**Hand-over after the visit: recovery and oilfield truck builder**

The customer builds about 400 trucks a year. Each needs a hydraulic worm-gear winch with a hand clutch and an oil-cooled safety brake. It is a middle-priced working tool: it must be repairable, and nobody pays for polish.

**Work**
- First-layer pull of 89 kN (9 tonnes) on 14 mm wire rope, starting from rest.
- At least 6 m/min on the first layer.
- 45 m of usable rope, with five wraps always left on the drum and one rope diameter of bare flange.
- Pulls are short, a few a day.
- The load must stay put when the valve closes. It must also come down under power, in runs of 1 m with pauses.
- Some trucks run the rope over the drum and some under it.

**Clutch**
- One man pulls the rope out by hand, and the drum must not overrun.
- The lever needs no more than 150 N. Drive must pick up within a third of a drum turn.
- The lever must not lock at "engaged" before the drive is engaged.

**Truck side**
- Supply is 114 L/min with the relief valve at 193 bar, through two hoses and no third line.
- Depots stock hydraulic motors with an SAE A two-bolt face (pilot 82.55 mm, screws 106.4 mm apart), a 25.4 mm keyed shaft and 7/8-14 ports. The winch must take these.
- Trucks in service have side rails that the winch must fit. They need two upright faces 279.4 mm apart, each with two pairs of M16 threads: 63.5 mm within a pair, 508 mm between pair centres. New trucks get rails from us, which the builder fixes to his frame.

**Limits**
- 950 × 950 mm in plan and 550 mm high, with the lever in any position.
- 185 kg without rope and oil.
- Outdoors in mud and rain, −20 to +40 °C.

## Design

**What the pull means inside the winch**

On a 120.6 mm barrel with 14 mm rope the pull acts at 67.3 mm, so the drum torque is 89 × 0.0673 = 6.0 kN m. A 195 cm³ motor gives 195 × 19.3 / 2π = 599 N m in theory. I count on 510 N m, and on 575 rpm at 114 L/min.

**1. Four layers of rope between the rails**

The rails are 279.4 mm apart, which caps the drum flange. Five layers plus a bare rope diameter need a flange of 120.6 + 12 × 14 = 289 mm, which doesn't fit. Three layers need about 430 mm between flanges, and the 508 mm between screw pairs leaves no room for the housings. Four layers work with a 270 mm flange. At 350 mm between flanges there are 25 wraps a layer, which hold 55 m, or 53 m beyond the five wraps.

The barrel has two tapered rope pockets on opposite sides, one for each way of winding. Their floors leave 6 mm of iron over the bush seat.

**2. A ratio caught between torque and speed**

The worm has one start and a 17 mm lead. Its lead angle is 5.4° at the 28.7 mm working radius. From rest, at friction 0.145, the mesh passes about 37 % of the power.
- 30:1 needs 6,000 / (30 × 0.37) = 541 N m, even before the losses in bearings, bushes and seals. That exceeds 510.
- 42:1 gives 575 / 42 × 0.423 = 5.8 m/min, which is too slow.
- 35:1 needs 6,000 / (35 × 0.37) = 463 N m, or about 510 with a tenth for those losses, which is all the motor has. It gives 6.95 m/min.

Centres are 119.6 mm. The wheel is 200 mm across and throated round the 65 mm worm, so that two or three teeth bear. At 89 kN the tooth force is 6,000 / 0.0947 = 63.4 kN. The worm is 16MnCr5, case-hardened to 60 HRC, and its thread is thin so that the bronze teeth can be thick. The wheel is nickel-aluminium bronze, because flanks of phosphor bronze, which the bushes are made of, would wear fast near full pull. Its flanks are still the weakest point of the design (see the check).

**3. Worm below the wheel**

With the worm on top, the worm and brake would sit above the oil. Below, the level plug's lower lip is 66.5 mm under the drum axis and just covers the brake discs. Motor and brake sit at opposite ends of the worm tube. The line adds up to 835 mm: motor 284, adapters and gasket 103, tube 296, brake with its screw head 152.

Two 31307 taper roller bearings carry the thrust into spigots on the aluminium adapter and brake housing. That is 63.4 kN on 1,390 mm², or 46 MPa.

**4. A brake that the load applies**

A spring brake released by oil pressure needs a release feed, and opens fully while lowering, so a valve would have to control the load. I use a ball-ramp brake on the worm instead. When the load drives back, two balls climb 2.5 mm ramps and press the discs against a leaf spring. The motor must overcome that friction to lower.

With a slippery mesh (0.03) the load returns 63.4 × 28.7 × tan 3.55° = 113 N m. One rubbing face at 8.6 kN gives 8,600 × 0.12 × 0.042 = 43 N m, and two discs with a fixed plate between them would have three rubbing faces and 130 N m. That falls to 108 if the discs' friction drops from 0.12 to 0.10, and then the load would slip. So I use three discs with two fixed plates between them: 5 × 43 = 215 N m, or 179 at 0.10, for 15.5 mm more length and two thirds more heat in the oil. The middle plates take most of the heat and are 9.2 mm thick. A second pair of ramps serves the other winding direction.

**5. A clutch that is either in or out**

The worm holds the shaft, so the clutch must sit between shaft and drum. A jaw clutch can take load on the tips of its jaws if the lever stops halfway. I use four 12 mm dowels, partly in keyways of the shaft and partly in slots of a body bolted to the drum. Each carries 6.0 / (4 × 0.027) = 55.6 kN on 78 × 3.4 mm, or 210 MPa.

Balls under a sliding ring hold the dowels down. The round keyways push the dowels out against them, and that load has yet to be worked out. Drawing the ring back 15 mm frees them, and four springs return it. Four keyways pick up within a quarter turn. The lever's pins fill the ring's groove to within 1 mm, so the latch drops at "engaged" only when the ring is home. Two spring-loaded shoes on the drum flange stop overrun.

**6. Shaft and frame**

The 50 mm shaft is 42CrMo4 at 40 HRC. Its keyways leave a 42 mm core, which sees 16 × 6.0 × 10⁶ / (π × 42³) = 412 MPa in shear. The rope's bending and the keyways' notches come on top and are still to be added. The wheel sits on a raised spline, so the journals stay plain.

Both housings are ductile iron. They bolt to two 76.2 × 76.2 × 12.7 mm S355 angles with eight M16 screws. The angles' level legs are left undrilled for the truck builder. Their strength at full pull must be calculated with his fixings.

**How 400 a year are made**
- Housings, covers, drum, adapter and adapter plate: sand cast, then turned or milled. Patterns pay at this volume. The shapes need draft, even walls and stock on seats.
- Worm, clutch body, ring, hub and cam: turned, milled, case-hardened, ground. They need grinding stock and run-outs.
- Shaft: turned, splined by hobbing, milled, hardened, ground.
- Wheel: cast, turned, broached, with teeth ball-milled from 35 reamed index holes. The roots are therefore round.
- Bushes: turned, with an interference fit and lead-in chamfers.
- Yoke, shift plate and retainer: laser-cut plate. Angles: sawn and drilled.
- Springs: coiled from wire; the brake's leaf is cut from sheet, bent and hardened.
- Brake discs and boot: moulded. Gaskets: cut from oil-proof fibre card.
- Bought: motor with a hardened key, bearings, seals, balls, screws, plugs and relief vent.

**Order of assembly**
1. Press the bushes into both housings, the cover and the drum; fit the O-rings.
2. Put wheel and thrust washers on the shaft, pass it into the housing, fit gasket and cover.
3. Screw the worm into mesh; fit bearings, brake housing and brake stack, then the brake cover with its springs, and the adjuster.
4. Choose the shim for 0.05 mm bearing float; fit adapter, coupling, plate and motor.
5. Load the drag shoes and slide on the drum.
6. Lay the dowels in the keyways and slide the clutch body over them; add balls, ring, springs and retainer.
7. Set the yoke on the ring, push on the clutch housing, steer the yoke to its pivots with the stem; fit handle, shift plate and boot.
8. Bolt on the angles, fill with oil, set the brake to slip at 215 N m.

**Check against the brief**

| Target | Verdict |
|---|---|
| 89 kN from rest | Missed. With a normal mesh the motor just has the torque, with nothing in hand, if it gives 510 N m from standstill, which its maker must confirm. The wheel's flanks bear full pull only for short duty at best; their contact pressure has to be worked out before release. With a cold or dry mesh I estimate a stall near 77 kN. The ratio must go to 40:1 at the same lead: 575 / 40 × 0.423 = 6.1 m/min, and a cold stall at 77 × 40 / 35 = 88 kN. Its 227 mm wheel comes within 26 mm of the rail faces, where the frame screws' threads are now 27 mm deep, so housing and cover have to be laid out anew, with shorter threads. Will the buyer take 88 kN cold? |
| 6 m/min | Met at 35:1: 6.95. To be tested at 40:1: 6.1 counts on 575 of the 585 rpm that 114 L/min can give at most, and the motor leaks more as the pull rises. Its speed at 193 bar must be known before the ratio is settled. |
| 45 m of rope | Met: 53 m |
| Load holds; 1 m powered lowering | Holding missed on worn discs; both to be tested. As set, the brake holds 215 N m against 113, or 179 if the discs' friction falls from 0.12 to 0.10. But the leaf is bent by only 1.3 mm, so 0.5 mm of wear in all leaves 179 × 0.8 / 1.3 = 110 N m, and then the load slips. At 40:1 it returns only 113 × 35 / 40 = 99 N m, but 0.1 mm more wear would undo that gain. The leaf must give way to a softer spring (see below). The model that follows lacks this spring and the change of ratio; both hold up its release. I estimate 1.5 m at full speed before the faces reach 250 °C, or 1.3 m at 40:1. |
| Rope over or under | Met: two pockets, and two pairs of ramps to choose from when the brake is assembled. Over the drum, the rope clears our angles by 60.3 − 50.8 = 9.5 mm and rubs if it slopes down more than 2.5°, so the builder must tell us its slope |
| Lever 150 N | To be tested. The ring springs need 113 × 68 / 200 = 38 N at the knob and the latch 46 N, before friction. |
| Pick-up in a third of a turn | Met: a quarter |
| No false "engaged"; no overrun; rope out by hand | To be tested. The shoes press with about 66 N each, so even at friction 0.5 they hold the rope back by only 2 × 66 × 0.5 × 86 / 67.3 = 84 N, before the bushes' drag. |
| Two hoses, existing rails | Met: two ports and no drain line; faces 2 × 139.7 = 279.4 mm apart, screw pairs of 63.5 mm at 256 + 252 = 508 mm |
| Stock motors | They fit, but full pull is missed with a standard key: one key takes 510 / 0.0127 = 40 kN, so it must be hardened, on a shaft good for 600 N m |
| 950 × 950 × 550 mm | Met: 835 × 820 × 483, lever raised; 835 × 820 × 497 with the larger wheel |
| 185 kg | Met: 166 kg. That leaves 19 kg for the larger wheel and its housing, which have yet to be weighed. |
| Mud, rain, −20 to +40 °C | Sealing to be tested; the cold start falls short, as above |
| Middle price; repairable | Not costed. Bushes, bearings, seals and discs can each be replaced: only the yoke's nut is welded. |

**Trade-offs that stay open**
- The wheel's nickel-aluminium bronze suits these flanks better than phosphor bronze, but full pull is still for short duty at best and its friction from rest has to be measured.
- The brake is sensitive: a quarter turn of its screw moves the slip torque by about 50 N m, and so does 0.3 mm of wear. It needs frequent checks. A softer spring of the same force must replace the leaf, so that worn discs still hold the load. It must be fitted preloaded, as the cam lifts only 2.5 mm, and room for it has to be found.
- Long lengths of rope should be pulled out by hand, not paid out under power.

design.py (build123d, millimetres) builds the pieces and their assembly, and ends with product, the parts list, where each made piece names the folder of its shop programs. Part 1 of 3:

FILE: design.py
"""Hydraulic worm-gear winch, 9,070 kg, with a dowel clutch and a load brake that runs in the gear oil."""
from math import acos, asin, atan2, cos, degrees, hypot, pi, radians, sin, sqrt, tan

from build123d import *


# X runs along the drum from its middle, Y along the worm; heights count from the drum's axis.
DRAFT = tan(radians(1.2))
STOCK = 3  # on the machined faces of castings
GASKET_T = 0.5  # as squeezed
PITCH = {6: 1, 8: 1.25, 10: 1.5, 12: 1.75, 16: 2, 18: 1.5, 20.96: 1.814}
TAP_DRILL = {6: 5, 8: 6.8, 10: 8.5, 12: 10.2, 16: 14, 18: 16.5, 20.96: 19}
CLEAR = {6: 6.6, 8: 9, 10: 11, 16: 17.5}
PIPE_D = 20.96  # Rp1/2 pipe thread; the taper of the plugs and fittings is drawn plain

# Drum and shaft
BARREL_D, FLANGE_D, DRUM_GAP, FLANGE_T, FLANGE_R = 120.6, 270, 350, 17, 4
DRUM_END = DRUM_GAP / 2 + FLANGE_T
DRUM_CORE_D, DRUM_BUSH_L, DRUM_BUSH_FLANGE_T = 56, 48, 3.5
POCKET_X, POCKET_R, POCKET_H, POCKET_ENDS, POCKET_L, LIP_L, LIP_W = 168.5, 45, 16, (34, 74), 100, 34, 6  # pockets for 14 mm rope
PUCK_D, PUCK_T, PUCK_ROOT_D, PUCK_GROOVE_D = 26, 14, 23, 15
NIPPLE_X, NIPPLE_R, NIPPLE_WELL = -148, 44, 17  # grease nipple, sunk under the rope
SHAFT_D, SHAFT_ENDS, SHAFT_CHAMFER = 50, (-338, 338), 1.5
SPLINE_MODULE, SPLINE_TEETH, SPLINE_PRESSURE, SPLINE_PLAY, SPLINE_CLEAR = 2, 28, 25, 0.08, 0.2  # involute spline under the wheel
SPLINE_R = SPLINE_MODULE * SPLINE_TEETH / 2
SPLINE_ROOT, SPLINE_TIP = SPLINE_R - 1.25 * SPLINE_MODULE, SPLINE_R + SPLINE_MODULE
BUSH_BORE, BUSH_D, SEAT_D = 50.2, 62.1, 62  # the bore closes by 0.1 in its seat
BUSH_L, BUSH_FLANGE_D, BUSH_FLANGE_T, PLAIN_L, PLAIN_PROUD = 41.5, 76, 4, 40, 12.7
DRUM_SEATS = {-1: PLAIN_L - PLAIN_PROUD, 1: 46}  # their lengths at the clutch end, where the bush bottoms, and at the gear end
GLAND_D, GLAND_W, GLAND_AT = 55, 4, BUSH_L - 10  # groove for a 49.5 x 3 O-ring
OIL_WAY_W, OIL_WAY_DEEP, OIL_WAY_D = 4, 1, 4.763
CLIP_GROOVE_D, CLIP_GROOVE_W, CLIP_T = 47, 2.15, 2  # DIN 471 retaining ring

# Worm set, 35 : 1, right hand
TEETH, CENTRES, LEAD, PRESSURE, BACKLASH = 35, 119.6, 17, 20, 0.4
WHEEL_R = TEETH * LEAD / 2 / pi
WORM_TIP, WORM_ROOT, WORM_LAND, WORM_FILLET = 32.5, 22.1, 2.6, 1.5  # the steel thread is thin, so that the bronze teeth are thick
WORM_GAP = LEAD - WORM_LAND - 2 * (WORM_TIP - WORM_ROOT) * tan(radians(PRESSURE))  # at the root
WORM_L, WORM_NECK_D, JOURNAL_D, SEAL_D, INPUT_D, HUB_SEAT_D, PILOT_D = 96, 44, 35.02, 30, 25.38, 29.97, 22
WHEEL_D, WHEEL_W, WHEEL_WEB, WHEEL_RIM_R, WHEEL_HUB_D = 200, 46, 24, 70, 88
WHEEL_BORE = 2 * (SPLINE_R - SPLINE_MODULE + SPLINE_CLEAR)
THROAT_R, WRAP, ROOT_AT = 23, 50, 34  # about the worm's axis: the teeth's tips, the degrees to each side, and the round roots
FLANK_AT = (21, 23.5, 26, 28, 30, 32)  # the flanks are generated down to the worm's tip
INDEX_R, INDEX_D, INDEX_L = 77, 5, 9  # a reamed hole under each tooth takes the pin of the dividing arbor
INPUT_KEY, HUB_KEY = (6.35, 6.35, 32), (8, 7, 36)  # wide, high, long
THRUST_T, END_PLAY = 3, 0.3
BEARING_BORE, BEARING_D, BEARING_W, CONE_W, CUP_W = 35, 80, 22.75, 21, 15  # taper roller bearing 31307
SHIM_D, SHIM_BORE, SHIM_T, WORM_FLOAT = 79.8, 63, 0.5, 0.05  # the shim is chosen for this float, with the gaskets squeezed

# Gear housing and cover, about the worm's plane
WORM_X = 264
CASE_R, CASE_BACK, CASE_FACE, CASE_WALL = 138, -69, 68, 11
CASE_WEB, CASE_FLANGE_X, CASE_MOUTH_D = (-61, -51), 39, 201
BOSS_D, RIB_T, RIB_H = 88, 8, 12
CASE_BOSS = (-WHEEL_W / 2 - THRUST_T - BUSH_L, -WHEEL_W / 2 - THRUST_T - BUSH_FLANGE_T)
TUBE_D, TUBE_ENDS = 120, (-138, 158)
TUBE_CORE_D, TUBE_SEAT_D, TUBE_SEAT_L, TUBE_BOLT_R, TUBE_TAP_L = 81, 80.02, 30, 50, 19
SPIGOT_D, SPIGOT_BORE, SPIGOT_L = 79.96, 68, 5
COVER_D, COVER_T, COVER_BOLT_R, COVER_BOSS_D, COVER_BOSS_H, COVER_EYE_D = 262, 11, 115, 76, 6, 51
COVER_X = CASE_FACE - COVER_T
RECESS_D, RECESS_X, COVER_TAP_L = COVER_D + 1, COVER_X - GASKET_T, 22
COVER_SPIGOT_D, COVER_SPIGOT_L, COVER_DISH_D = CASE_MOUTH_D - 0.1, 7, 178
COVER_HUB_L = COVER_X - WHEEL_W / 2 - THRUST_T - END_PLAY - BUSH_FLANGE_T
COVER_DISH = [(BOSS_D / 2, -3), (BOSS_D / 2 + 3, 0), (COVER_DISH_D / 2 - COVER_SPIGOT_L, 0), (COVER_DISH_D / 2, -COVER_SPIGOT_L)]
COVER_SEAT_END = BUSH_L - BUSH_FLANGE_T + 1 - COVER_HUB_L
LEVEL_AT, LEVEL_MOUTH_D = (-36, -56), 24
VENT_X, VENT_Z, VENT_SPOT_D = -20, 136, 34
DRAG_Y, DRAG_BOSS_D, DRAG_BORE, DRAG_FLOOR = 86, 42, 25, -38
SHOE_D, SHOE_L, DRAG_DISC_T = 24.5, 14, 1.52
DRUM_FLOAT = WORM_X + CASE_BOSS[0] - DRUM_END - DRUM_BUSH_FLANGE_T

# Frame
ANGLE_LEG, ANGLE_T, ANGLE_ENDS, ANGLE_TOP = 76.2, 12.7, (-433, 387), 50.8
PAD_Y, PAD_Z, PAD_L, BELL_PAD_TOP = 139.7, (-24, 46), 104, 62
FRAME_Z, FRAME_PAIR, FRAME_TAP_L, CASE_PAD_X, BELL_PAD_X = 12, 63.5, 27, -12, 4
PAD_BOSS_Y, PAD_BOSS_H = 102, 48
TOOLING_Y, TOOLING_Z = 114, 27  # two holes through the pads' bosses hold the gear housing on the mill

# Clutch, outward from the drum's flange
CLUTCH_BOLT_R, BODY_FLANGE_D, BODY_FLANGE_T, BODY_D, BODY_L, BODY_BORE = 80, 190, 14, 96, 96, 50.4
BODY_PILOT_D, BODY_PILOT_L, BODY_FILLET = 62.2, 13, 1
DOWEL_D, DOWEL_L, DOWEL_R, DOWEL_LIFT, FLUTE_D = 12, 78, 27, 4, 12.7
SLOT_W, SLOT_R = 12.4, 37.4
BALL_D, BALL_HOLE, BALL_HOLE_R, BALLS_AT = 18, 18.5, 35, (42, 70)
DIMPLE_D, RACE_R, RACE_DEEP, RACE_PLAY = 19.05, 9.2, 1.5, 0.2  # each ball lies in a dimple in its dowel's back and in a race along the ring's bore
DOWEL_AT, BALL_R = (sum(BALLS_AT) - DOWEL_L) / 2, DOWEL_R + DOWEL_D / 2 - RACE_DEEP + BALL_D / 2
RING_RACE_AT = BALL_R + BALL_D / 2 + RACE_PLAY - RACE_R
RING_BORE, RING_D, RING_L, RING_LIP_D, RING_LIP_L, RELIEF_R = 96.3, 140, 64, 129, 12, 53.9
RING_ROOM = BODY_L - BODY_FLANGE_T - RING_L
FORK_GROOVE_D, FORK_GROOVE_W, FORK_PLAY, FORK_PIN_D = 123, 14, 0.7, 13
SPRING_R, SPRING_HOLE, SPRING_HOLE_L, ROLL_PIN = 62, 11, 24, (6, 30)
RETAINER_D, RETAINER_T, RETAINER_BOLT_R, RETAINER_TAP_L, SPACER_D = 144, 6.35, 41, 13, 66
CLIP_X = -DRUM_END - BODY_L - RETAINER_T

# Clutch housing, about its parting plane
BELL_X = -260
BELL_R, BELL_MOUTH, BELL_BACK, BELL_WALL = 134, 66, -78, 10
BELL_BOSS, BELL_SEAT_L, BELL_BOSS_Y = (-95, -42), 41, 112
PIVOT_X, PIVOT_Z, PIVOT_PAD_Y, PIVOT_PAD_TOP, PIVOT_PAD_L, PIVOT_STEP = 26, 68, 121, 81, 98, 58
PIVOT_BOSS_D, PIVOT_BOSS_Y, PIVOT_FREE_L = 28, 80, 16
TOP_X, TOP_Z, TOP_PAD = -4, 135, (94, 69)
WINDOW, WINDOW_R, PLATE_BOLTS = (50, 42), 8, (72, 48)

# Shifter: U runs across the handle and V along it, from the pivot
LEAN, SWING, LIFT = 15, 13.5, 14
STROKE = PIVOT_Z * sin(radians(SWING)) - FORK_PLAY
YOKE_T, YOKE_Y, YOKE_BEND_R, YOKE_V, YOKE_U, YOKE_TIP, YOKE_CORNER_R, YOKE_EYE = 6.35, 71, 10, 25, (-33, 13), 11, 8, 12.3
FORK_PIN = (-PIVOT_Z * sin(radians(LEAN)), -PIVOT_Z * cos(radians(LEAN)))
STEM_U, STEM_D, STEM_V, STEM_THREAD_L, STEM_SLOT_W, STEM_TAP_L = -19, 12, (13, 140), 31, 6.2, 18  # a box spanner reaches the nut over the stem
WELD_NUT, WELD_NUT_HOLE = (19, 9.5), 14  # DIN 928 M12
HANDLE_D, HANDLE_V, KNOB_D, KNOB_H, KNOB_EDGE_R = 22, (58, 192), 28, 14, 3
HANDLE_BORE, HANDLE_SEAT_V, KNOB_THREAD, KNOB_THREAD_L, KNOB_NECK = 12.2, 100, 18, 21, (15.6, 3)
LATCH_V, LATCH_D, LATCH_L, NOTCH_W = 78, 6, 30, 7
PLATE, PLATE_R, PLATE_T, GATE_PLAY = (98, 73), 3, 12.7, 0.15
SINK_D, SINK_DEEP = 19, 0.5  # for ISO 10642 M8
PLATE_TOP = TOP_Z + PLATE_T
BOOT_T, BOOT_FOLD_T, BOOT_SKIRT, BOOT_LIP = 1.5, 2, 14, 0.8  # a lip snaps under the plate
BOOT_FOLDS = [(31.5, 70), (31.5, 97), (21, 102.5), (23, 105), (16.5, 108.5), (18, 111), (13.3, 114), (13.3, 117)]

# Motor end, outward from the tube
ADAPTER_D, ADAPTER_L, MOUNT_T = 141, 77, 25.4
ADAPTER_WALL, ADAPTER_ROOM_D, ADAPTER_BOLT_R, ADAPTER_TAP_L, LEAK_D, LEAK_AT = 15, 72, 58, 23, 5, 24
OIL_SEAL_D, OIL_SEAL_W, OIL_SEAL_AT, ADAPTER_EYE_D = 47, 7, 2, 36  # DIN 3760 seal
REGISTER_D, REGISTER_L, CAP_WELL_D, CAP_WELL_L = 90, 3, 17.5, 11
SAE_PILOT_D, SAE_PILOT_L, SAE_BOLTS, MOTOR_SHAFT_L = 82.55, 6.35, 106.4, 44.4  # SAE A two-bolt face, 25.4 keyed shaft
MOTOR_D, MOTOR_L, MOTOR_FLANGE_T, MOTOR_NECK_D, MOTOR_NECK_L, MOTOR_EAR_R = 134, 284, 14, 84, 59, 17
PORT_BLOCK, PORT_PAIR, PORT_D, PORT_L = (74, 92, 52), 38, 22.2, 20  # 7/8-14 O-ring ports
COUPLING_D, COUPLING_L, COUPLING_BORE, COUPLING_PIN, COUPLING_PIN_AT = 44, 78, 25.42, (4, 40), 39.2
ADAPTER_Y = TUBE_ENDS[0] - GASKET_T
MOTOR_Y = ADAPTER_Y - ADAPTER_L - MOUNT_T
INPUT_Y = (-190.2, -154.5)

# Brake end, outward from the tube
BRAKE_Y = TUBE_ENDS[1] + GASKET_T
BRAKE_R, BRAKE_L, EARS, EAR_R, EAR_D, EAR_L, LID_T = 68, 105.5, 6, 72, 26, 67.5, 13
BRAKE_ROOM_D, BRAKE_FLOOR, EAR_TAP_L = 120, 15, 18
LID_BOSS_D, LID_BOSS_H, LID_WELL_D, LID_WELL_L, PIN_R, PIN_TURN = 48, 25, 21, 10, 40, 90
PACK_D, PACK_BORE, PAD_BORE, HUB_D, HUB_L, HUB_DISC_T, HUB_BORE = 104, 22.3, 60, 46, 44, 11, 30
CAM_T, DISC_T, PRESSURE_T, BRAKE_BALL_D, RAMP_R, RAMP_ARC, RAMP_RISE, RAMP_DEPTH = 10, 6.35, 9.3, 12, 38, 50, 2.5, 5.5
DISC_GROOVES, DISC_GROOVE_D, DISC_GROOVE_DEEP = 6, 5, 1
MIDDLE_D, MIDDLE_T, CAM_BOSS_D, CAM_BOSS_L, DISC_LUGS = 116, 9.2, 48, 38.5, 12
LUG_W, LUG_PLAY, LUG_WAY_L = 8, 0.3, 54.5  # half-round ways for the discs' lugs on the cam, and for the plates' lugs in the housing
LEAF_T, LEAF_W, LEAF_END_W, LEAF_R, LEAF_ARC, LEAF_NOTCH, LEAF_NOTCH_IN = 4.76, 80, 30, 370, 15, 10.4, 0.5
ADJUSTER_L, ADJUSTER_PITCH, LEAF_SET = 40, 1.25, 1.3  # the cam bends the leaf by this much: 8.6 kN on five faces, which slip at 215 N m
LEAF_BOW = LEAF_R * (1 - cos(radians(LEAF_ARC / 2)))
JOURNALS = (ADAPTER_Y + SPIGOT_L + WORM_FLOAT + SHIM_T + BEARING_W, BRAKE_Y - SPIGOT_L - BEARING_W)
HUB_Y = JOURNALS[1] + CONE_W
CAM_Y = HUB_Y + HUB_L + BRAKE_BALL_D - 2 * RAMP_DEPTH
MIDDLE_Y = CAM_Y + CAM_T + DISC_T
BRAKE_STEP = MIDDLE_T + DISC_T  # from one disc to the next
LEAF_Y = MIDDLE_Y + 2 * BRAKE_STEP + PRESSURE_T
CROWN_Y = LEAF_Y + LEAF_BOW + LEAF_T
LID_Y = BRAKE_Y + BRAKE_L + GASKET_T
ADJUSTER_GAP = RAMP_RISE - LEAF_SET
ADJUSTER_OUT = LID_Y + LID_BOSS_H - CROWN_Y - ADJUSTER_GAP
WORM_END, HUB_KEY_Y = LEAF_Y - 2, HUB_Y + HUB_L / 2

# Coil springs: wire, outside, active coils, free length, fitted length
CLUTCH_SPRING = (1, 10, 17, 62, RING_ROOM + SPRING_HOLE_L)
DRAG_SPRING = (2, 23, 3, 30, WORM_X + DRAG_FLOOR - DRUM_END - SHOE_L - DRAG_DISC_T)
BRAKE_SPRING = (1.7, 20, 2.5, 19, LID_Y + LID_WELL_L - CROWN_Y)
HANDLE_SPRING = (1.3, 15.4, 8, 62, STEM_V[1] - HANDLE_SEAT_V)

AXIS_Z = CENTRES + EAR_R * sin(2 * pi / EARS) + EAR_D / 2
FRAME_XS = [mid + s * FRAME_PAIR / 2 for mid in (BELL_X + BELL_PAD_X, WORM_X + CASE_PAD_X) for s in (-1, 1)]
UP = (Align.CENTER, Align.CENTER, Align.MIN)
CUT = Mode.SUBTRACT


def section(points, plane=Plane.XZ):
    """A half section through (radius, height) points, to be revolved."""
    return plane * Face(Wire.make_polygon(points))


def steps(*rounds):
    """The outline of a stepped round from (diameter, from, to) rows."""
    return [(d / 2, z) for d, *ends in rounds for z in ends]


def rod(*rounds):
    """The half section of a solid stepped round."""
    return section([(0, rounds[0][1]), *steps(*rounds), (0, rounds[-1][2])])


def facing(origin, normal):
    """The place of a hole or screw on a face that looks along the normal."""
    return Location(Plane(origin, z_dir=normal))


def drilled(d, depth, point=0.3):
    """A blind hole down from z = 0, with the drill's point."""
    return Solid.revolve(section([(0, 0), (d / 2, 0), (d / 2, -depth), (0, -depth - point * d)]), 360, Axis.Z)


def tapped(d, depth, point=0.3):
    """A thread down from z = 0, drilled three pitches deeper."""
    return drilled(TAP_DRILL[d], depth + 3 * PITCH[d], point) + Solid.make_cylinder(d / 2, depth, Plane((0, 0, -depth)))


def drafted(outline, start, end):
    """A sketch on x = 0, drawn out both ways along X with draft."""
    face = Plane.YZ * outline
    return [Solid.extrude_taper(face, (x, 0, 0), degrees(DRAFT)) for x in (start, end)]


def block(y0, y1, z0, z1):
    """A rectangle for drafted()."""
    return Face(Wire.make_polygon([(y0, z0), (y1, z0), (y1, z1), (y0, z1)]))


def make_angle(side):
    with BuildPart() as angle:
        with BuildSketch(Plane.YZ.offset(side * ANGLE_ENDS[0])):
            Rectangle(ANGLE_LEG, ANGLE_T, align=Align.MIN)
            Rectangle(ANGLE_T, ANGLE_LEG, align=Align.MIN)
        extrude(amount=side * (ANGLE_ENDS[1] - ANGLE_ENDS[0]))
        with Locations([(side * x, ANGLE_TOP - FRAME_Z) for x in FRAME_XS]):
            Hole(CLEAR[16] / 2)
    return angle.part


def make_front_angle():
    return make_angle(-1)


def make_rear_angle():
    return make_angle(1)


def gear_housing_outside(stock=0):
    """The gear housing as a solid, with stock on its machined faces."""
    back, face, web, boss = CASE_BACK, CASE_FACE + stock, CASE_WEB[0], CASE_BOSS[0] - stock
    rim = CASE_R - CASE_WALL
    with BuildPart() as body:
        with BuildSketch() as outline:
            Polygon((boss, 0), (boss, BOSS_D / 2 - 2), (web, BOSS_D / 2), (web, rim - 3), (back, rim), (back, CASE_R + back * DRAFT),
                    (0, CASE_R), (face, CASE_R - face * DRAFT), (face, 0), align=None)
            fillet([v for v in outline.vertices() if round(v.X) == web], 3)
        revolve(axis=Axis.X)
        with Locations([facing((web, s * DRAG_Y, 0), (-1, 0, 0)) for s in (-1, 1)]):
            Cone(DRAG_BOSS_D / 2, DRAG_BOSS_D / 2 - 2, web - CASE_BOSS[0], align=UP)
        with BuildSketch(Plane.XZ.offset(-TUBE_ENDS[1] - stock)), Locations((0, -CENTRES)):
            Circle(TUBE_D / 2)
        extrude(amount=TUBE_ENDS[1] - TUBE_ENDS[0] + 2 * stock)
        add(drafted(block(-PAD_Y - STOCK, PAD_Y + STOCK, *PAD_Z), CASE_PAD_X - PAD_L / 2 + 4, CASE_PAD_X + PAD_L / 2))
        if not stock:
            with Locations([facing((0, s * PAD_Y, sum(PAD_Z) / 2), (0, s, 0)) for s in (-1, 1)]):
                Box(PAD_Z[1] - PAD_Z[0] + 2, 2 * CASE_R, 2 * STOCK, align=UP, mode=CUT)
    return body.part

def gear_housing_room(stock=0):
    """The oil room of the gear housing, with its mouth and the worm's tunnel."""
    web, boss, wall = CASE_WEB[1], CASE_BOSS[1] + stock, CASE_R - CASE_WALL
    mouth, recess, floor = CASE_MOUTH_D / 2 - stock, RECESS_D / 2 - stock, RECESS_X + stock
    tunnel, (near, far) = TUBE_SEAT_D - 2 * stock, TUBE_ENDS
    with BuildPart() as room:
        with BuildSketch() as outline:
            Polygon((boss, 0), (boss, BOSS_D / 2), (web, BOSS_D / 2), (web, wall), (CASE_FLANGE_X, wall),
                    (CASE_FLANGE_X, mouth), (floor, mouth), (floor, recess), (CASE_FACE + stock, recess), (CASE_FACE + stock, 0), align=None)
            fillet([v for v in outline.vertices() if round(v.X) == web or round(v.Y) == wall], 5)
        revolve(axis=Axis.X)
        with BuildSketch(Plane.YZ.offset(web)):  # ribs
            with PolarLocations((BOSS_D / 2 + wall) / 2, 4, 45):
                Rectangle(wall - BOSS_D / 2 + 4, RIB_T)
        extrude(amount=RIB_H - 1, mode=CUT)
        with BuildSketch(Plane.YZ.offset(web)), Locations((-DRAG_Y, 0), (DRAG_Y, 0)):
            Circle(DRAG_BOSS_D / 2)
        extrude(amount=DRAG_FLOOR + 7 - web, mode=CUT)
        with BuildSketch(Plane.YZ.offset(web)), Locations([(s * (PAD_BOSS_Y + 20), FRAME_Z) for s in (-1, 1)]):
            RectangleRounded(40, PAD_BOSS_H, 8)
        extrude(amount=CASE_FLANGE_X - web, mode=CUT)
        bore = rod((tunnel, near - stock, near + TUBE_SEAT_L), (TUBE_CORE_D, near + TUBE_SEAT_L, far - TUBE_SEAT_L), (tunnel, far - TUBE_SEAT_L, far + stock))
        revolve(Pos(0, 0, -CENTRES) * Rot(-90, 0, 0) * bore, Axis((0, 0, -CENTRES), (0, 1, 0)))
    return room.part

def make_gear_housing():
    with BuildPart() as housing:
        add(gear_housing_outside())
        add(gear_housing_room(), mode=CUT)
        with Locations(Plane.YZ):
            Hole(SEAT_D / 2)
        with Locations(Plane.YZ.offset(RECESS_X)), PolarLocations(COVER_BOLT_R, 8):
            add(tapped(16, COVER_TAP_L), mode=CUT)
        for side, end in zip((-1, 1), TUBE_ENDS):
            with Locations(Pos(0, end, -CENTRES) * Rot(-90 * side, 0, 0)), PolarLocations(TUBE_BOLT_R, 6, 30):
                add(tapped(10, TUBE_TAP_L), mode=CUT)
            with Locations([facing((x - WORM_X, side * PAD_Y, FRAME_Z), (0, side, 0)) for x in FRAME_XS[2:]]):
                add(tapped(16, FRAME_TAP_L, point=0), mode=CUT)
            with Locations(facing((RECESS_X, side * TOOLING_Y, TOOLING_Z), (1, 0, 0))):
                Hole(CLEAR[6] / 2)
            with Locations(facing((DRAG_FLOOR, side * DRAG_Y, 0), (-1, 0, 0))):
                Cylinder(DRAG_BORE / 2, DRAG_FLOOR - CASE_BACK, align=UP, mode=CUT)
        with Locations((VENT_X, 0, VENT_Z)):
            Cylinder(VENT_SPOT_D / 2, CASE_WALL, align=UP, mode=CUT)
            Hole(PIPE_D / 2, 2 * CASE_WALL)
        with Locations((0, 0, -CENTRES - TUBE_D / 2)):  # drain
            Hole(PIPE_D / 2, TUBE_D / 2)
    return housing.part


def cover_ribs():
    with BuildPart() as ribs:
        with BuildSketch(), PolarLocations((BOSS_D + COVER_DISH_D) / 4, 4):
            Rectangle((COVER_DISH_D - BOSS_D) / 2 + 8, RIB_T + 2)
        extrude(amount=1 - COVER_SPIGOT_L, taper=10)
    return ribs.part


def make_gear_cover():
    with BuildPart() as cover:
        revolve(section([(BOSS_D / 2 - 2, -COVER_HUB_L), *COVER_DISH, *steps((COVER_SPIGOT_D, -COVER_SPIGOT_L, 0), (COVER_D, 0, COVER_T), (COVER_BOSS_D, COVER_T, COVER_T + COVER_BOSS_H)),
                         *steps((COVER_EYE_D, COVER_T + COVER_BOSS_H, COVER_SEAT_END), (SEAT_D, COVER_SEAT_END, -COVER_HUB_L))]), Axis.Z)
        add(cover_ribs())
        with PolarLocations(COVER_BOLT_R, 8):
            Hole(CLEAR[16] / 2)
        with Locations((-LEVEL_AT[1], LEVEL_AT[0], COVER_T)):
            CounterSinkHole(PIPE_D / 2, LEVEL_MOUTH_D / 2, counter_sink_angle=90)
    return cover.part


def ring_gasket(outside, inside, bolt_r, count, hole):
    with BuildPart() as gasket:
        with BuildSketch():
            Circle(outside / 2)
            Circle(inside / 2, mode=CUT)
            with PolarLocations(bolt_r, count):
                Circle(hole / 2, mode=CUT)
        extrude(amount=GASKET_T)
    return gasket.part


def make_cover_gasket():
    return ring_gasket(COVER_D, CASE_MOUTH_D + 1, COVER_BOLT_R, 8, CLEAR[16])


def make_tube_gasket():
    return ring_gasket(TUBE_D, BEARING_D + 1, TUBE_BOLT_R, 6, CLEAR[10])


def make_flanged_bush():
    """Oil runs in across the flange and along the bore, above and below the shaft, where the rope puts no load."""
    with BuildPart() as bush:
        revolve(section([*steps((BUSH_FLANGE_D, 0, BUSH_FLANGE_T), (BUSH_D, BUSH_FLANGE_T, BUSH_L - 1)), (BUSH_D / 2 - 0.5, BUSH_L),
                         *steps((BUSH_BORE, BUSH_L, GLAND_AT + GLAND_W), (GLAND_D, GLAND_AT + GLAND_W, GLAND_AT), (BUSH_BORE, GLAND_AT, 0))]), Axis.Z)
        Box(BUSH_BORE + 2 * OIL_WAY_DEEP, OIL_WAY_W, GLAND_AT, align=UP, mode=CUT)
        with Locations(facing((0, 0, OIL_WAY_DEEP - OIL_WAY_D / 2), (1, 0, 0))):
            Cylinder(OIL_WAY_D / 2, BUSH_FLANGE_D + 2, mode=CUT)
    return bush.part


def make_drum_bush():
    with BuildPart() as bush:
        revolve(section([*steps((BUSH_FLANGE_D, 0, DRUM_BUSH_FLANGE_T), (BUSH_D, DRUM_BUSH_FLANGE_T, DRUM_BUSH_L - 1)), (BUSH_D / 2 - 0.5, DRUM_BUSH_L), *steps((BUSH_BORE, DRUM_BUSH_L, 0))]), Axis.Z)
    return bush.part


def make_plain_bush():
    with BuildPart() as bush:
        revolve(section([*steps((BUSH_D, 0, PLAIN_L - 1)), (BUSH_D / 2 - 0.5, PLAIN_L), *steps((BUSH_BORE, PLAIN_L, 0))]), Axis.Z)
    return bush.part


def washer(outside, bore, thick):
    with BuildPart() as ring:
        Cylinder(outside / 2, thick, align=UP)
        Hole(bore / 2)
    return ring.part


def make_thrust_washer():
    return washer(BUSH_FLANGE_D, BODY_BORE, THRUST_T)


def key(size):
    """A round-ended key that lies along Z with its middle on the origin; its height runs along X."""
    wide, high, long = size
    with BuildPart() as part:
        with BuildSketch(Plane.YZ):
            SlotOverall(long, wide, rotation=90)
        extrude(amount=high / 2, both=True)
    return part.part


def groove(path, radius):
    """What a ball cutter takes away along a path."""
    start = Plane(path @ 0, z_dir=path % 0)
    run = Solid.sweep(Face(Wire.make_circle(radius, start)), Wire([path]), is_frenet=True)
    caps = [Solid.make_sphere(radius, Plane(path @ t, x_dir=start.x_dir if t == 0 else None, z_dir=(path % t) * (2 * t - 1)), angle1=0) for t in (0, 1)]
    return [run, *caps]


FLUTE_R = DOWEL_R + (FLUTE_D - DOWEL_D) / 2
FLUTE_X = (-DRUM_END - DOWEL_AT - DOWEL_L - 1, -DRUM_END - DOWEL_AT + 2 + DRUM_FLOAT)


def spline(root, tip, play=0):
    """The outline of the spline between two radii; play thins its teeth."""
    involute = lambda r: tan(angle := acos(SPLINE_R * cos(radians(SPLINE_PRESSURE)) / r)) - angle
    half = lambda r: (pi * SPLINE_MODULE / 2 - play) / 2 / SPLINE_R + involute(SPLINE_R) - involute(r)
    side = [(r * cos(half(r)), r * sin(half(r))) for r in (root - 0.1, SPLINE_R, tip)]
    with BuildSketch() as tooth:
        with BuildLine():
            Line((side[0][0], 0), side[0])
            ThreePointArc(side)
            RadiusArc(side[-1], (tip, 0), tip)
            mirror(about=Plane.XZ)
        make_face()
    with BuildSketch() as outline:
        Circle(root)
        with PolarLocations(0, SPLINE_TEETH):
            add(tooth.sketch)
    return outline.sketch


def make_drum_shaft():
    """The ends of the raised spline stand between the thrust washers, and so place the shaft and the drum."""
    with BuildPart() as shaft:
        revolve(rod((SHAFT_D, SHAFT_ENDS[0], CLIP_X - CLIP_GROOVE_W), (CLIP_GROOVE_D, CLIP_X - CLIP_GROOVE_W, CLIP_X), (SHAFT_D, CLIP_X, SHAFT_ENDS[1])), Axis.Z)
        ends = shaft.edges().group_by(Axis.Z)
        chamfer(ends[0] + ends[-1], SHAFT_CHAMFER)
        with BuildPart(mode=Mode.PRIVATE) as flute:
            Cylinder(FLUTE_D / 2, FLUTE_X[1] - FLUTE_X[0] + FLUTE_D)
            fillet(flute.edges().filter_by(GeomType.CIRCLE), FLUTE_D / 2 - 0.01)
        with Locations((0, 0, sum(FLUTE_X) / 2)), PolarLocations(FLUTE_R, 4):
            add(flute.part, mode=CUT)
        extrude(Pos(0, 0, WORM_X - WHEEL_W / 2) * spline(SPLINE_ROOT, SPLINE_TIP, SPLINE_PLAY), WHEEL_W)
    return shaft.part


def flank(side, x, z):
    """A point on a flank of the wheel's gap about +X: as far as the worm's thread sweeps there while the two roll together."""
    y = 0
    for _ in range(4):
        radius, swept = hypot(x, y), []
        for along in range(-45, 46):
            depth = CENTRES - sqrt(radius**2 - along**2)
            if (r := hypot(depth, z)) < WORM_TIP + 1:
                thread = side * ((WORM_LAND + BACKLASH) / 2 + (WORM_TIP - r) * tan(radians(PRESSURE))) + LEAD * atan2(z, depth) / 2 / pi
                swept.append(side * (asin(along / radius) + (thread - along) / WHEEL_R))
        y = x * tan(side * max(swept))
    return Vector(x, y, z)


def tooth_gap():
    """The room between two teeth, lofted through sections that fan out from the worm's axis."""
    sections = []
    for wrap in range(-WRAP, WRAP + 1, 10):
        way = Vector(-cos(radians(wrap)), 0, sin(radians(wrap)))
        left, right = ([flank(side, CENTRES + r * way.X, r * way.Z) for r in FLANK_AT] for side in (-1, 1))
        root = (left[-1] + right[-1]) / 2 + way * (ROOT_AT - FLANK_AT[-1])
        with BuildLine() as outline:
            Spline(left)
            ThreePointArc(left[-1], root, right[-1])
            Spline(right[::-1])
            Line(right[0], left[0])
        sections.append(outline.wire())
    return Solid.make_loft(sections)


def make_worm_wheel():
    """The throated teeth wrap the worm, and two or three of them bear along a line, to their full depth."""
    rim, web = WHEEL_W / 2, WHEEL_WEB / 2
    side = [(0, rim), (WHEEL_HUB_D / 2 - 2, rim), (WHEEL_HUB_D / 2, web + 3), (WHEEL_HUB_D / 2 + 3, web), (WHEEL_RIM_R - 7, web), (WHEEL_RIM_R - 4, web + 3), (WHEEL_RIM_R, rim), (WHEEL_D / 2, rim)]
    with BuildPart() as wheel:
        revolve(section(side + [(r, -z) for r, z in side[::-1]]), Axis.Z)
        Torus(CENTRES, THROAT_R, mode=CUT)
        with PolarLocations(0, TEETH, 180 / TEETH):
            add(tooth_gap(), mode=CUT)
        extrude(spline(WHEEL_BORE / 2, SPLINE_TIP + SPLINE_CLEAR), WHEEL_W, both=True, mode=CUT)
        with Locations((0, 0, rim)), PolarLocations(INDEX_R, TEETH):
            add(drilled(INDEX_D, INDEX_L), mode=CUT)
    return wheel.part


WORM_STEPS = [(INPUT_D, *INPUT_Y), (SEAL_D, INPUT_Y[1], JOURNALS[0] - CONE_W), (JOURNAL_D, JOURNALS[0] - CONE_W, JOURNALS[0]),
              (WORM_NECK_D, JOURNALS[0], -WORM_L / 2), (WORM_NECK_D, WORM_L / 2, JOURNALS[1]), (JOURNAL_D, JOURNALS[1], HUB_Y - 1),
              (HUB_SEAT_D, HUB_Y - 1, HUB_Y + HUB_L - 1), (PILOT_D, HUB_Y + HUB_L - 1, WORM_END)]
WORM_CREST = [(WORM_TIP, -WORM_L / 2 + 8), (WORM_TIP, WORM_L / 2 - 8)]
INPUT_KEY_Y, HUB_KEY_R = sum(INPUT_Y) / 2, HUB_BORE / 2 - 0.5
WORM_PHASE = LEAD / 4  # a groove faces the wheel


def make_worm():
    """The flanks and the fillets at their roots are polished after hardening."""
    flare = WORM_GAP / 2 + (WORM_TIP + 1 - WORM_ROOT) * tan(radians(PRESSURE))
    gap = section([(WORM_ROOT, -WORM_GAP / 2), (WORM_TIP + 1, -flare), (WORM_TIP + 1, flare), (WORM_ROOT, WORM_GAP / 2)])
    gap = gap.fillet_2d(WORM_FILLET, gap.vertices().group_by(Axis.X)[0])
    turn = Solid.sweep(gap, Wire([Edge.make_helix(LEAD, LEAD, WORM_ROOT)]), is_frenet=True)
    with BuildPart() as worm:
        revolve(section([(0, INPUT_Y[0]), *steps(*WORM_STEPS[:4]), *WORM_CREST, *steps(*WORM_STEPS[4:]), (0, WORM_END)], Plane.YZ), Axis.Z)
        ends = worm.edges().group_by(Axis.Z)
        chamfer(ends[0] + ends[-1], 1)
        chamfer(worm.edges().filter_by(GeomType.CIRCLE).filter_by(lambda e: abs(e.radius - SEAL_D / 2) < 0.01).sort_by(Axis.Z)[0], SHAFT_CHAMFER)
        for k in range(-4, 4):
            add(Pos(0, 0, WORM_PHASE + k * LEAD) * turn, mode=CUT)
        with Locations((0, 0, INPUT_KEY_Y)), PolarLocations(INPUT_D / 2, 2):
            add(key(INPUT_KEY), mode=CUT)
        add(Pos(HUB_KEY_R, 0, HUB_KEY_Y) * key(HUB_KEY), mode=CUT)
    return worm.part


COUPLING_KEYWAY, HUB_KEYWAY = INPUT_D / 2 + INPUT_KEY[1] / 2 + 0.2, HUB_BORE / 2 + 3.3


def make_coupling():
    with BuildPart() as coupling:
        Cylinder(COUPLING_D / 2, COUPLING_L, align=UP)
        chamfer(coupling.edges().filter_by(GeomType.CIRCLE), 1)
        Hole(COUPLING_BORE / 2)
        Box(2 * COUPLING_KEYWAY, INPUT_KEY[0], COUPLING_L, align=UP, mode=CUT)
        with Locations(facing((0, 0, COUPLING_PIN_AT), (0, 1, 0))):
            Hole(COUPLING_PIN[0] / 2)
    return coupling.part


def make_motor_adapter():
    room, register = ADAPTER_ROOM_D / 2, ADAPTER_L - REGISTER_L - 1
    with BuildPart() as adapter:
        revolve(section([*steps((SPIGOT_D, -SPIGOT_L, 0)), (ADAPTER_D / 2 - 2, 0), *steps((ADAPTER_D, 2, ADAPTER_L - 1)), (ADAPTER_D / 2 - 1, ADAPTER_L),
                         *steps((REGISTER_D, ADAPTER_L, register)), (room, register), (room - 2, ADAPTER_WALL + 3), (room - 5, ADAPTER_WALL),
                         *steps((ADAPTER_EYE_D, ADAPTER_WALL, OIL_SEAL_AT + OIL_SEAL_W), (OIL_SEAL_D, OIL_SEAL_AT + OIL_SEAL_W, OIL_SEAL_AT)), (OIL_SEAL_D / 2 + 0.4, 0),
                         *steps((SPIGOT_BORE, 0, -SPIGOT_L))]), Axis.Z)
        with Locations((0, 0, ADAPTER_L)):
            with PolarLocations(TUBE_BOLT_R, 6, 30):
                CounterBoreHole(CLEAR[10] / 2, CAP_WELL_D / 2, ADAPTER_L - ADAPTER_WALL + 1)
            with PolarLocations(ADAPTER_BOLT_R, 6):
                add(tapped(10, ADAPTER_TAP_L), mode=CUT)
        with Locations(facing((0, -ADAPTER_D / 2, LEAK_AT), (0, -1, 0))):  # leak hole
            Hole(LEAK_D / 2, ADAPTER_D / 2)
    return adapter.part


def make_adapter_plate():
    with BuildPart() as plate:
        revolve(section([*steps((REGISTER_D - 0.06, -REGISTER_L, 0)), (ADAPTER_D / 2 - 1, 0), *steps((ADAPTER_D, 1, MOUNT_T), (SAE_PILOT_D + 0.05, MOUNT_T, MOUNT_T - SAE_PILOT_L - 1),
                                                                                                     (ADAPTER_ROOM_D, MOUNT_T - SAE_PILOT_L - 1, -REGISTER_L))]), Axis.Z)
        with Locations((0, 0, MOUNT_T)):
            with PolarLocations(ADAPTER_BOLT_R, 6):  # sunk screws hold the plate to the adapter
                CounterBoreHole(CLEAR[10] / 2, CAP_WELL_D / 2, CAP_WELL_L)
            with PolarLocations(SAE_BOLTS / 2, 2, 90):
                Hole(12 / 2)
    return plate.part


def eared(radius, ear_d=EAR_D):
    """The outline of the brake's flange, with its ears."""
    with BuildSketch() as outline:
        Circle(radius)
        with PolarLocations(EAR_R, EARS):
            Circle(ear_d / 2)
        fillet([v for v in outline.vertices() if abs(Vector(v).length - radius) < 0.01 and abs(v.Y) > 0.01], 3)
    return outline.sketch


def brake_housing_outside(stock=0):
    with BuildPart() as body:
        with Locations((0, 0, -stock)):
            Cone(BRAKE_R - (BRAKE_L + stock) * DRAFT, BRAKE_R + stock * DRAFT, BRAKE_L + 2 * stock, align=UP)
        with Locations((0, 0, BRAKE_L - EAR_L)), PolarLocations(EAR_R, EARS):
            Cone(EAR_D / 2 - EAR_L * DRAFT, EAR_D / 2 + stock * DRAFT, EAR_L + stock, align=UP)
    return body.part


def make_brake_housing():
    with BuildPart() as housing:
        add(brake_housing_outside())
        revolve(rod((SPIGOT_D, -SPIGOT_L, 0)), Axis.Z)
        revolve(rod((SPIGOT_BORE, -SPIGOT_L, BRAKE_FLOOR), (BRAKE_ROOM_D, BRAKE_FLOOR, BRAKE_L)), Axis.Z, mode=CUT)
        with PolarLocations(TUBE_BOLT_R, 6, 30):
            Hole(CLEAR[10] / 2, BRAKE_FLOOR)
        with Locations((0, 0, BRAKE_L)), PolarLocations(EAR_R, EARS):
            add(tapped(8, EAR_TAP_L), mode=CUT)
        with Locations((0, 0, BRAKE_L)), PolarLocations(BRAKE_ROOM_D / 2, EARS):
            Hole(LUG_W / 2, LUG_WAY_L)
    return housing.part


def brake_cover_outside(stock=0):
    with BuildPart() as body:
        with Locations((0, 0, -stock)):
            Cone(BRAKE_R + stock * DRAFT, BRAKE_R - (LID_T + stock) * DRAFT, LID_T + 2 * stock, align=UP)
            with PolarLocations(EAR_R, EARS):
                Cone(EAR_D / 2 + stock * DRAFT, EAR_D / 2 - (LID_T + stock) * DRAFT, LID_T + 2 * stock, align=UP)
    return body.part


def make_brake_cover():
    with BuildPart() as cover:
        add(brake_cover_outside())
        Cylinder(LID_BOSS_D / 2, LID_BOSS_H, align=UP)
        Cylinder(LID_WELL_D / 2, LID_WELL_L, align=UP, mode=CUT)
        Hole(12 / 2)
        with PolarLocations(EAR_R, EARS):
            Hole(CLEAR[8] / 2)
        with PolarLocations(PIN_R, 2, PIN_TURN):
            Hole(10 / 2)
    return cover.part


def make_brake_gasket():
    with BuildPart() as gasket:
        extrude(eared(BRAKE_R), GASKET_T)
        Hole(BRAKE_ROOM_D / 2)
        with PolarLocations(EAR_R, EARS):
            Hole(CLEAR[8] / 2)
    return gasket.part

RAMP_LEAD = RAMP_RISE * 360 / RAMP_ARC
RAMP_TURNS, SPARE_TURNS, TRACK_MIDDLE = (90, 270), (90 - 40, 270 - 40), (0, 0, FLUTE_D / 2 - RAMP_DEPTH)


def make_brake_hub():
    """The balls roll along two level tracks, and drive the cam plate from their ends. The hub slides off its key, to bare the housing's screws."""
    track = Edge.make_circle(RAMP_R, Plane(TRACK_MIDDLE), 0, RAMP_ARC)
    with BuildPart() as hub:
        revolve(section([*steps((HUB_D, -HUB_L, -HUB_DISC_T - 3)), (HUB_D / 2 + 3, -HUB_DISC_T), *steps((PACK_D, -HUB_DISC_T, 0), (HUB_BORE, 0, -HUB_L))]), Axis.Z)
        Box(HUB_KEYWAY, HUB_KEY[0], HUB_L, align=(Align.MIN, Align.CENTER, Align.MAX), mode=CUT)
        for turn in RAMP_TURNS:
            for cut in groove(track, FLUTE_D / 2):
                add(Rot(0, 0, turn) * cut, mode=CUT)
    return hub.part

def make_cam_plate():
    """The fluted boss drives all three discs. The second pair of ramps serves a rope that is wound the other way."""
    with BuildPart() as cam:
        revolve(section(steps((CAM_BOSS_D, -CAM_T - CAM_BOSS_L, -CAM_T), (PACK_D, -CAM_T, 0), (PACK_BORE, 0, -CAM_T - CAM_BOSS_L))), Axis.Z)
        with Locations((0, 0, -CAM_T - CAM_BOSS_L)), PolarLocations(CAM_BOSS_D / 2, DISC_LUGS):
            Cylinder(LUG_W / 2, CAM_BOSS_L, align=UP, mode=CUT)
        for turns, lefthand in ((RAMP_TURNS, False), (SPARE_TURNS, True)):
            ramp = Edge.make_helix(RAMP_LEAD, RAMP_RISE, RAMP_R, TRACK_MIDDLE, lefthand=lefthand)
            for turn in turns:
                for cut in groove(ramp, FLUTE_D / 2):
                    add(Rot(0, 0, turn) * cut, mode=CUT)
    return cam.part


def make_brake_disc():
    """Radial grooves let the oil in and out of both faces."""
    half, bore, lug = DISC_T / 2, CAM_BOSS_D / 2 + LUG_PLAY, LUG_W / 2 - LUG_PLAY
    side = [(bore, 0), (bore + half * DRAFT, half), (PACK_D / 2 - half * DRAFT, half), (PACK_D / 2, 0)]
    with BuildPart() as disc:
        revolve(section(side + [(r, -z) for r, z in side[2:0:-1]]), Axis.Z)
        with PolarLocations(CAM_BOSS_D / 2, DISC_LUGS):
            add(solid(section([(0, -half), (lug - half * DRAFT, -half), (lug, 0), (lug - half * DRAFT, half), (0, half)])))
        for way in (-1, 1):
            with Locations((0, 0, way * (half - DISC_GROOVE_DEEP + DISC_GROOVE_D / 2))), PolarLocations(PACK_D / 4 + 3, DISC_GROOVES, way * 90 / DISC_GROOVES):
                Cylinder(DISC_GROOVE_D / 2, PACK_D / 2, rotation=(0, 90, 0), mode=CUT)
    return disc.part


def lugged_plate(outside, bore, thick, corner):
    """A brake plate whose lugs slide in the housing's ways."""
    with BuildPart() as plate:
        with BuildSketch() as outline:
            Circle(outside / 2)
            with PolarLocations(0, EARS // 2):
                SlotCenterToCenter(BRAKE_ROOM_D, LUG_W - 2 * LUG_PLAY)
            fillet([v for v in outline.vertices() if Vector(v).length < outside / 2 + 0.01], corner)
            Circle(bore / 2, mode=CUT)
        extrude(amount=thick)
    return plate.part


def make_middle_plate():
    """Both its faces rub, so it is thick to take their heat, and its rim stands out into the oil."""
    return lugged_plate(MIDDLE_D, PAD_BORE, MIDDLE_T, corner=1.5)


def make_pressure_plate():
    with BuildPart() as plate:
        add(lugged_plate(PACK_D, CAM_BOSS_D + 2, PRESSURE_T, corner=3))
        with PolarLocations(PIN_R, 2, PIN_TURN):
            Hole(10.5 / 2)
    return plate.part


def leaf_outline(half):
    """The leaf narrows toward its ends, so that it bends all along."""
    side = [(-half, LEAF_END_W / 2), (-LEAF_NOTCH, LEAF_W / 2), (LEAF_NOTCH, LEAF_W / 2), (half, LEAF_END_W / 2)]
    return Face(Wire.make_polygon([(x, -y) for x, y in side] + side[::-1]))


def make_leaf_spring():
    bow = Pos(0, 0, LEAF_BOW - LEAF_R)
    with BuildPart() as leaf:
        with BuildSketch(Plane.YZ), Locations((0, LEAF_BOW + LEAF_T / 2)):
            Rectangle(LEAF_W, LEAF_T)
        revolve(axis=bow.y_axis, revolution_arc=LEAF_ARC / 2)
        with BuildSketch(bow * Rot(0, degrees(PIN_R / (LEAF_R + LEAF_T / 2)), 0) * Pos(0, 0, LEAF_R)):
            SlotCenterPoint((LEAF_NOTCH, 0), (-LEAF_NOTCH_IN, 0), LEAF_NOTCH)
        extrude(amount=2 * LEAF_T, both=True, mode=CUT)
        mirror(about=Plane.YZ)
        extrude(leaf_outline((LEAF_R + LEAF_T) * sin(radians(LEAF_ARC / 2)) + 0.01), 2 * LEAF_T, both=True, mode=Mode.INTERSECT)
    return leaf.part


def rope_pockets():
    """Two tapered pockets across the barrel, one for each way of winding; two dovetailed lips keep the rope's loop down."""
    half, (narrow, wide), floor = POCKET_L / 2, POCKET_ENDS, POCKET_R - POCKET_H / 2
    with BuildPart() as pockets:
        with BuildSketch(Plane.YZ.offset(floor)) as outline:
            Polygon((-half, POCKET_X), (-half, POCKET_X - narrow), (half, POCKET_X - wide), (half, POCKET_X), align=None)
        extrude(amount=2 * POCKET_H)
        fillet(pockets.edges().group_by(Axis.X)[0].sort_by(SortBy.LENGTH)[-2:], 4)
        with Locations((floor + POCKET_H - LIP_W, 0, 0)):
            Box(2 * POCKET_H, LIP_L, DRUM_END, align=(Align.MIN, Align.CENTER, Align.MIN), mode=CUT)
        dovetail = extrude(Pos(POCKET_H - LIP_W, 0, 0) * outline.sketch, LIP_W, dir=(1, 0, 0), taper=45, mode=Mode.PRIVATE)
        add(dovetail)
        extrude(dovetail.faces().sort_by(Axis.X)[-1], POCKET_H, dir=(1, 0, 0))
        mirror(about=Plane.YZ)
    return pockets.part


def make_drum():
    with BuildPart() as drum:
        with BuildSketch(Plane.XZ) as outline:
            Polygon((0, -DRUM_END), *steps((FLANGE_D, -DRUM_END, -DRUM_GAP / 2), (BARREL_D, -DRUM_GAP / 2, DRUM_GAP / 2), (FLANGE_D, DRUM_GAP / 2, DRUM_END)), (0, DRUM_END), align=None)
            fillet(outline.vertices().group_by(Axis.X)[1], FLANGE_R)
        revolve(axis=Axis.Z)
        Hole(DRUM_CORE_D / 2)
        add(rope_pockets(), mode=CUT)
        for side, long in DRUM_SEATS.items():
            with Locations((0, 0, side * DRUM_END)):
                Hole(SEAT_D / 2, long)
        with Locations((0, 0, -DRUM_END)), PolarLocations(CLUTCH_BOLT_R, 8):
            Hole(16 / 2, 2 * FLANGE_T)
        with Locations(facing((NIPPLE_R, 0, NIPPLE_X), (1, 0, 0))):
            Cylinder(NIPPLE_WELL / 2, BARREL_D / 2, align=UP, mode=CUT)
            Hole(6 / 2, NIPPLE_R / 2)
    return drum.part


def make_rope_puck():
    with BuildPart() as puck:
        Cylinder(PUCK_D / 2, PUCK_T, align=UP)
        with Locations((0, 0, PUCK_T / 2)):
            Torus(PUCK_ROOT_D / 2 + PUCK_GROOVE_D / 2, PUCK_GROOVE_D / 2, mode=CUT)
    return puck.part


def make_drag_shoe():
    with BuildPart() as shoe:
        Cylinder(SHOE_D / 2, SHOE_L, align=UP)
    return shoe.part


def make_drag_disc():
    with BuildPart() as disc:
        Cylinder(SHOE_D / 2, DRAG_DISC_T, align=UP)
    return disc.part


def make_dowel():
    """Round toward the shaft; its square back cannot turn in the body's slot, so the dimples stay under the balls."""
    with BuildPart() as dowel:
        with BuildSketch():
            Circle(DOWEL_D / 2)
            Rectangle(DOWEL_D / 2, DOWEL_D, align=(Align.MIN, Align.CENTER))
        extrude(amount=DOWEL_L)
        with Locations([(DOWEL_D / 2 - RACE_DEEP + DIMPLE_D / 2, 0, z - DOWEL_AT) for z in BALLS_AT]):
            Sphere(DIMPLE_D / 2, mode=CUT)
    return dowel.part


def make_clutch_body():
    """Under load the bore's outer end bears on the shaft, close to the housing's bush."""
    with BuildPart() as body:
        revolve(section([*steps((BODY_FLANGE_D, 0, BODY_FLANGE_T), (BODY_D, BODY_FLANGE_T, BODY_L - 1)), (BODY_D / 2 - 1, BODY_L),
                         *steps((BODY_BORE, BODY_L, BODY_PILOT_L), (BODY_PILOT_D, BODY_PILOT_L, 0))]), Axis.Z)
        fillet(body.edges().filter_by(GeomType.CIRCLE).filter_by(lambda e: abs(e.radius - BODY_D / 2) < 0.01).sort_by(Axis.Z)[0], BODY_FILLET)
        with PolarLocations(0, 4):
            Box(SLOT_R, SLOT_W, BODY_L, align=(Align.MIN, Align.CENTER, Align.MIN), mode=CUT)
            with Locations([facing((BODY_D / 2, 0, z), (1, 0, 0)) for z in BALLS_AT]):
                add(drilled(BALL_HOLE, BODY_D / 2 - BALL_HOLE_R), mode=CUT)
        with PolarLocations(CLUTCH_BOLT_R, 8):
            Hole(CLEAR[16] / 2)
        with Locations((0, 0, BODY_L)), PolarLocations(RETAINER_BOLT_R, 4, 45):
            add(tapped(6, RETAINER_TAP_L), mode=CUT)
    return body.part


COLLAR_AT = -DRUM_END - BODY_FLANGE_T - BELL_X - PIVOT_X + FORK_PIN_D / 2 + FORK_PLAY
FORK_GROOVE = (COLLAR_AT - FORK_GROOVE_W, COLLAR_AT)


def ring_relief(ball, land=RING_BORE / 2):
    """The groove that stands over a row of balls when the ring is drawn back; its 30 degree flank presses them home."""
    at, deep = ball - BODY_FLANGE_T - STROKE, RELIEF_R - land
    return [(land, at - 5 - deep), (RELIEF_R, at - 5), (RELIEF_R, at + 3), (land, at + 3 + deep / tan(radians(30)))]


def make_locking_ring():
    """The yoke's pins fill the outer groove, so the handle latches only once the ring is home."""
    outside = steps((RING_LIP_D, 0, RING_LIP_L), (RING_D, RING_LIP_L, FORK_GROOVE[0]), (FORK_GROOVE_D, *FORK_GROOVE), (RING_D, FORK_GROOVE[1], RING_L))
    inside = [(RING_BORE / 2 + 1, 0), (RING_BORE / 2, 1), *(p for ball in BALLS_AT for p in ring_relief(ball)), (RING_BORE / 2, RING_L - 1), (RING_BORE / 2 + 1, RING_L)]
    with BuildPart() as ring:
        revolve(section(outside + inside[::-1]), Axis.Z)
        with PolarLocations(RING_RACE_AT, 4):
            Hole(RACE_R)
        with Locations((0, 0, RING_L)), PolarLocations(SPRING_R, 4):
            Hole(SPRING_HOLE / 2, SPRING_HOLE_L)
    return ring.part


def make_retainer_plate():
    with BuildPart() as plate:
        add(washer(RETAINER_D, SPACER_D + 0.6, RETAINER_T))
        with PolarLocations(RETAINER_BOLT_R, 4, 45):
            Hole(CLEAR[6] / 2)
        with PolarLocations(SPRING_R, 4):
            Hole(ROLL_PIN[0] / 2)
    return plate.part


def make_spacer():
    return washer(SPACER_D, BODY_BORE, RETAINER_T)


def clutch_housing_outside(stock=0):
    """The clutch housing as a solid, with stock on its machined faces."""
    mouth, back, boss = BELL_MOUTH + stock, BELL_BACK, BELL_BOSS[0]
    pads = ((block(-PAD_Y - STOCK, PAD_Y + STOCK, PAD_Z[0], BELL_PAD_TOP), BELL_PAD_X, PAD_L), (block(-PIVOT_PAD_Y - STOCK, PIVOT_PAD_Y + STOCK, FRAME_Z, PIVOT_PAD_TOP), BELL_PAD_X, PIVOT_PAD_L),
            (block(-TOP_PAD[1] / 2, TOP_PAD[1] / 2, 0, TOP_Z + STOCK), TOP_X, TOP_PAD[0]))
    with BuildPart() as body:
        with BuildSketch() as outline:
            Polygon((boss, 0), (boss, BOSS_D / 2 - 4), (back, BOSS_D / 2), (back, BELL_R + back * DRAFT), (0, BELL_R), (mouth, BELL_R - mouth * DRAFT), (mouth, 0), align=None)
            fillet(outline.vertices().group_by(Axis.X)[1], 6)
        revolve(axis=Axis.X)
        for outline, middle, long in pads:
            add(drafted(outline, middle - long / 2, middle + long / 2))
        if not stock:
            with BuildSketch(Plane.YZ):
                with Locations((0, TOP_Z)):
                    Rectangle(2 * BELL_R, 2 * STOCK, align=(Align.CENTER, Align.MIN))
                Polygon((PAD_Y, -BELL_R), (PAD_Y + 2 * STOCK, -BELL_R), (PAD_Y + 2 * STOCK, BELL_R), (PIVOT_PAD_Y, BELL_R), (PIVOT_PAD_Y, PIVOT_STEP), (PAD_Y, PIVOT_STEP), align=None)
                mirror(about=Plane.YZ)
            extrude(amount=BELL_R, both=True, mode=CUT)
    return body.part
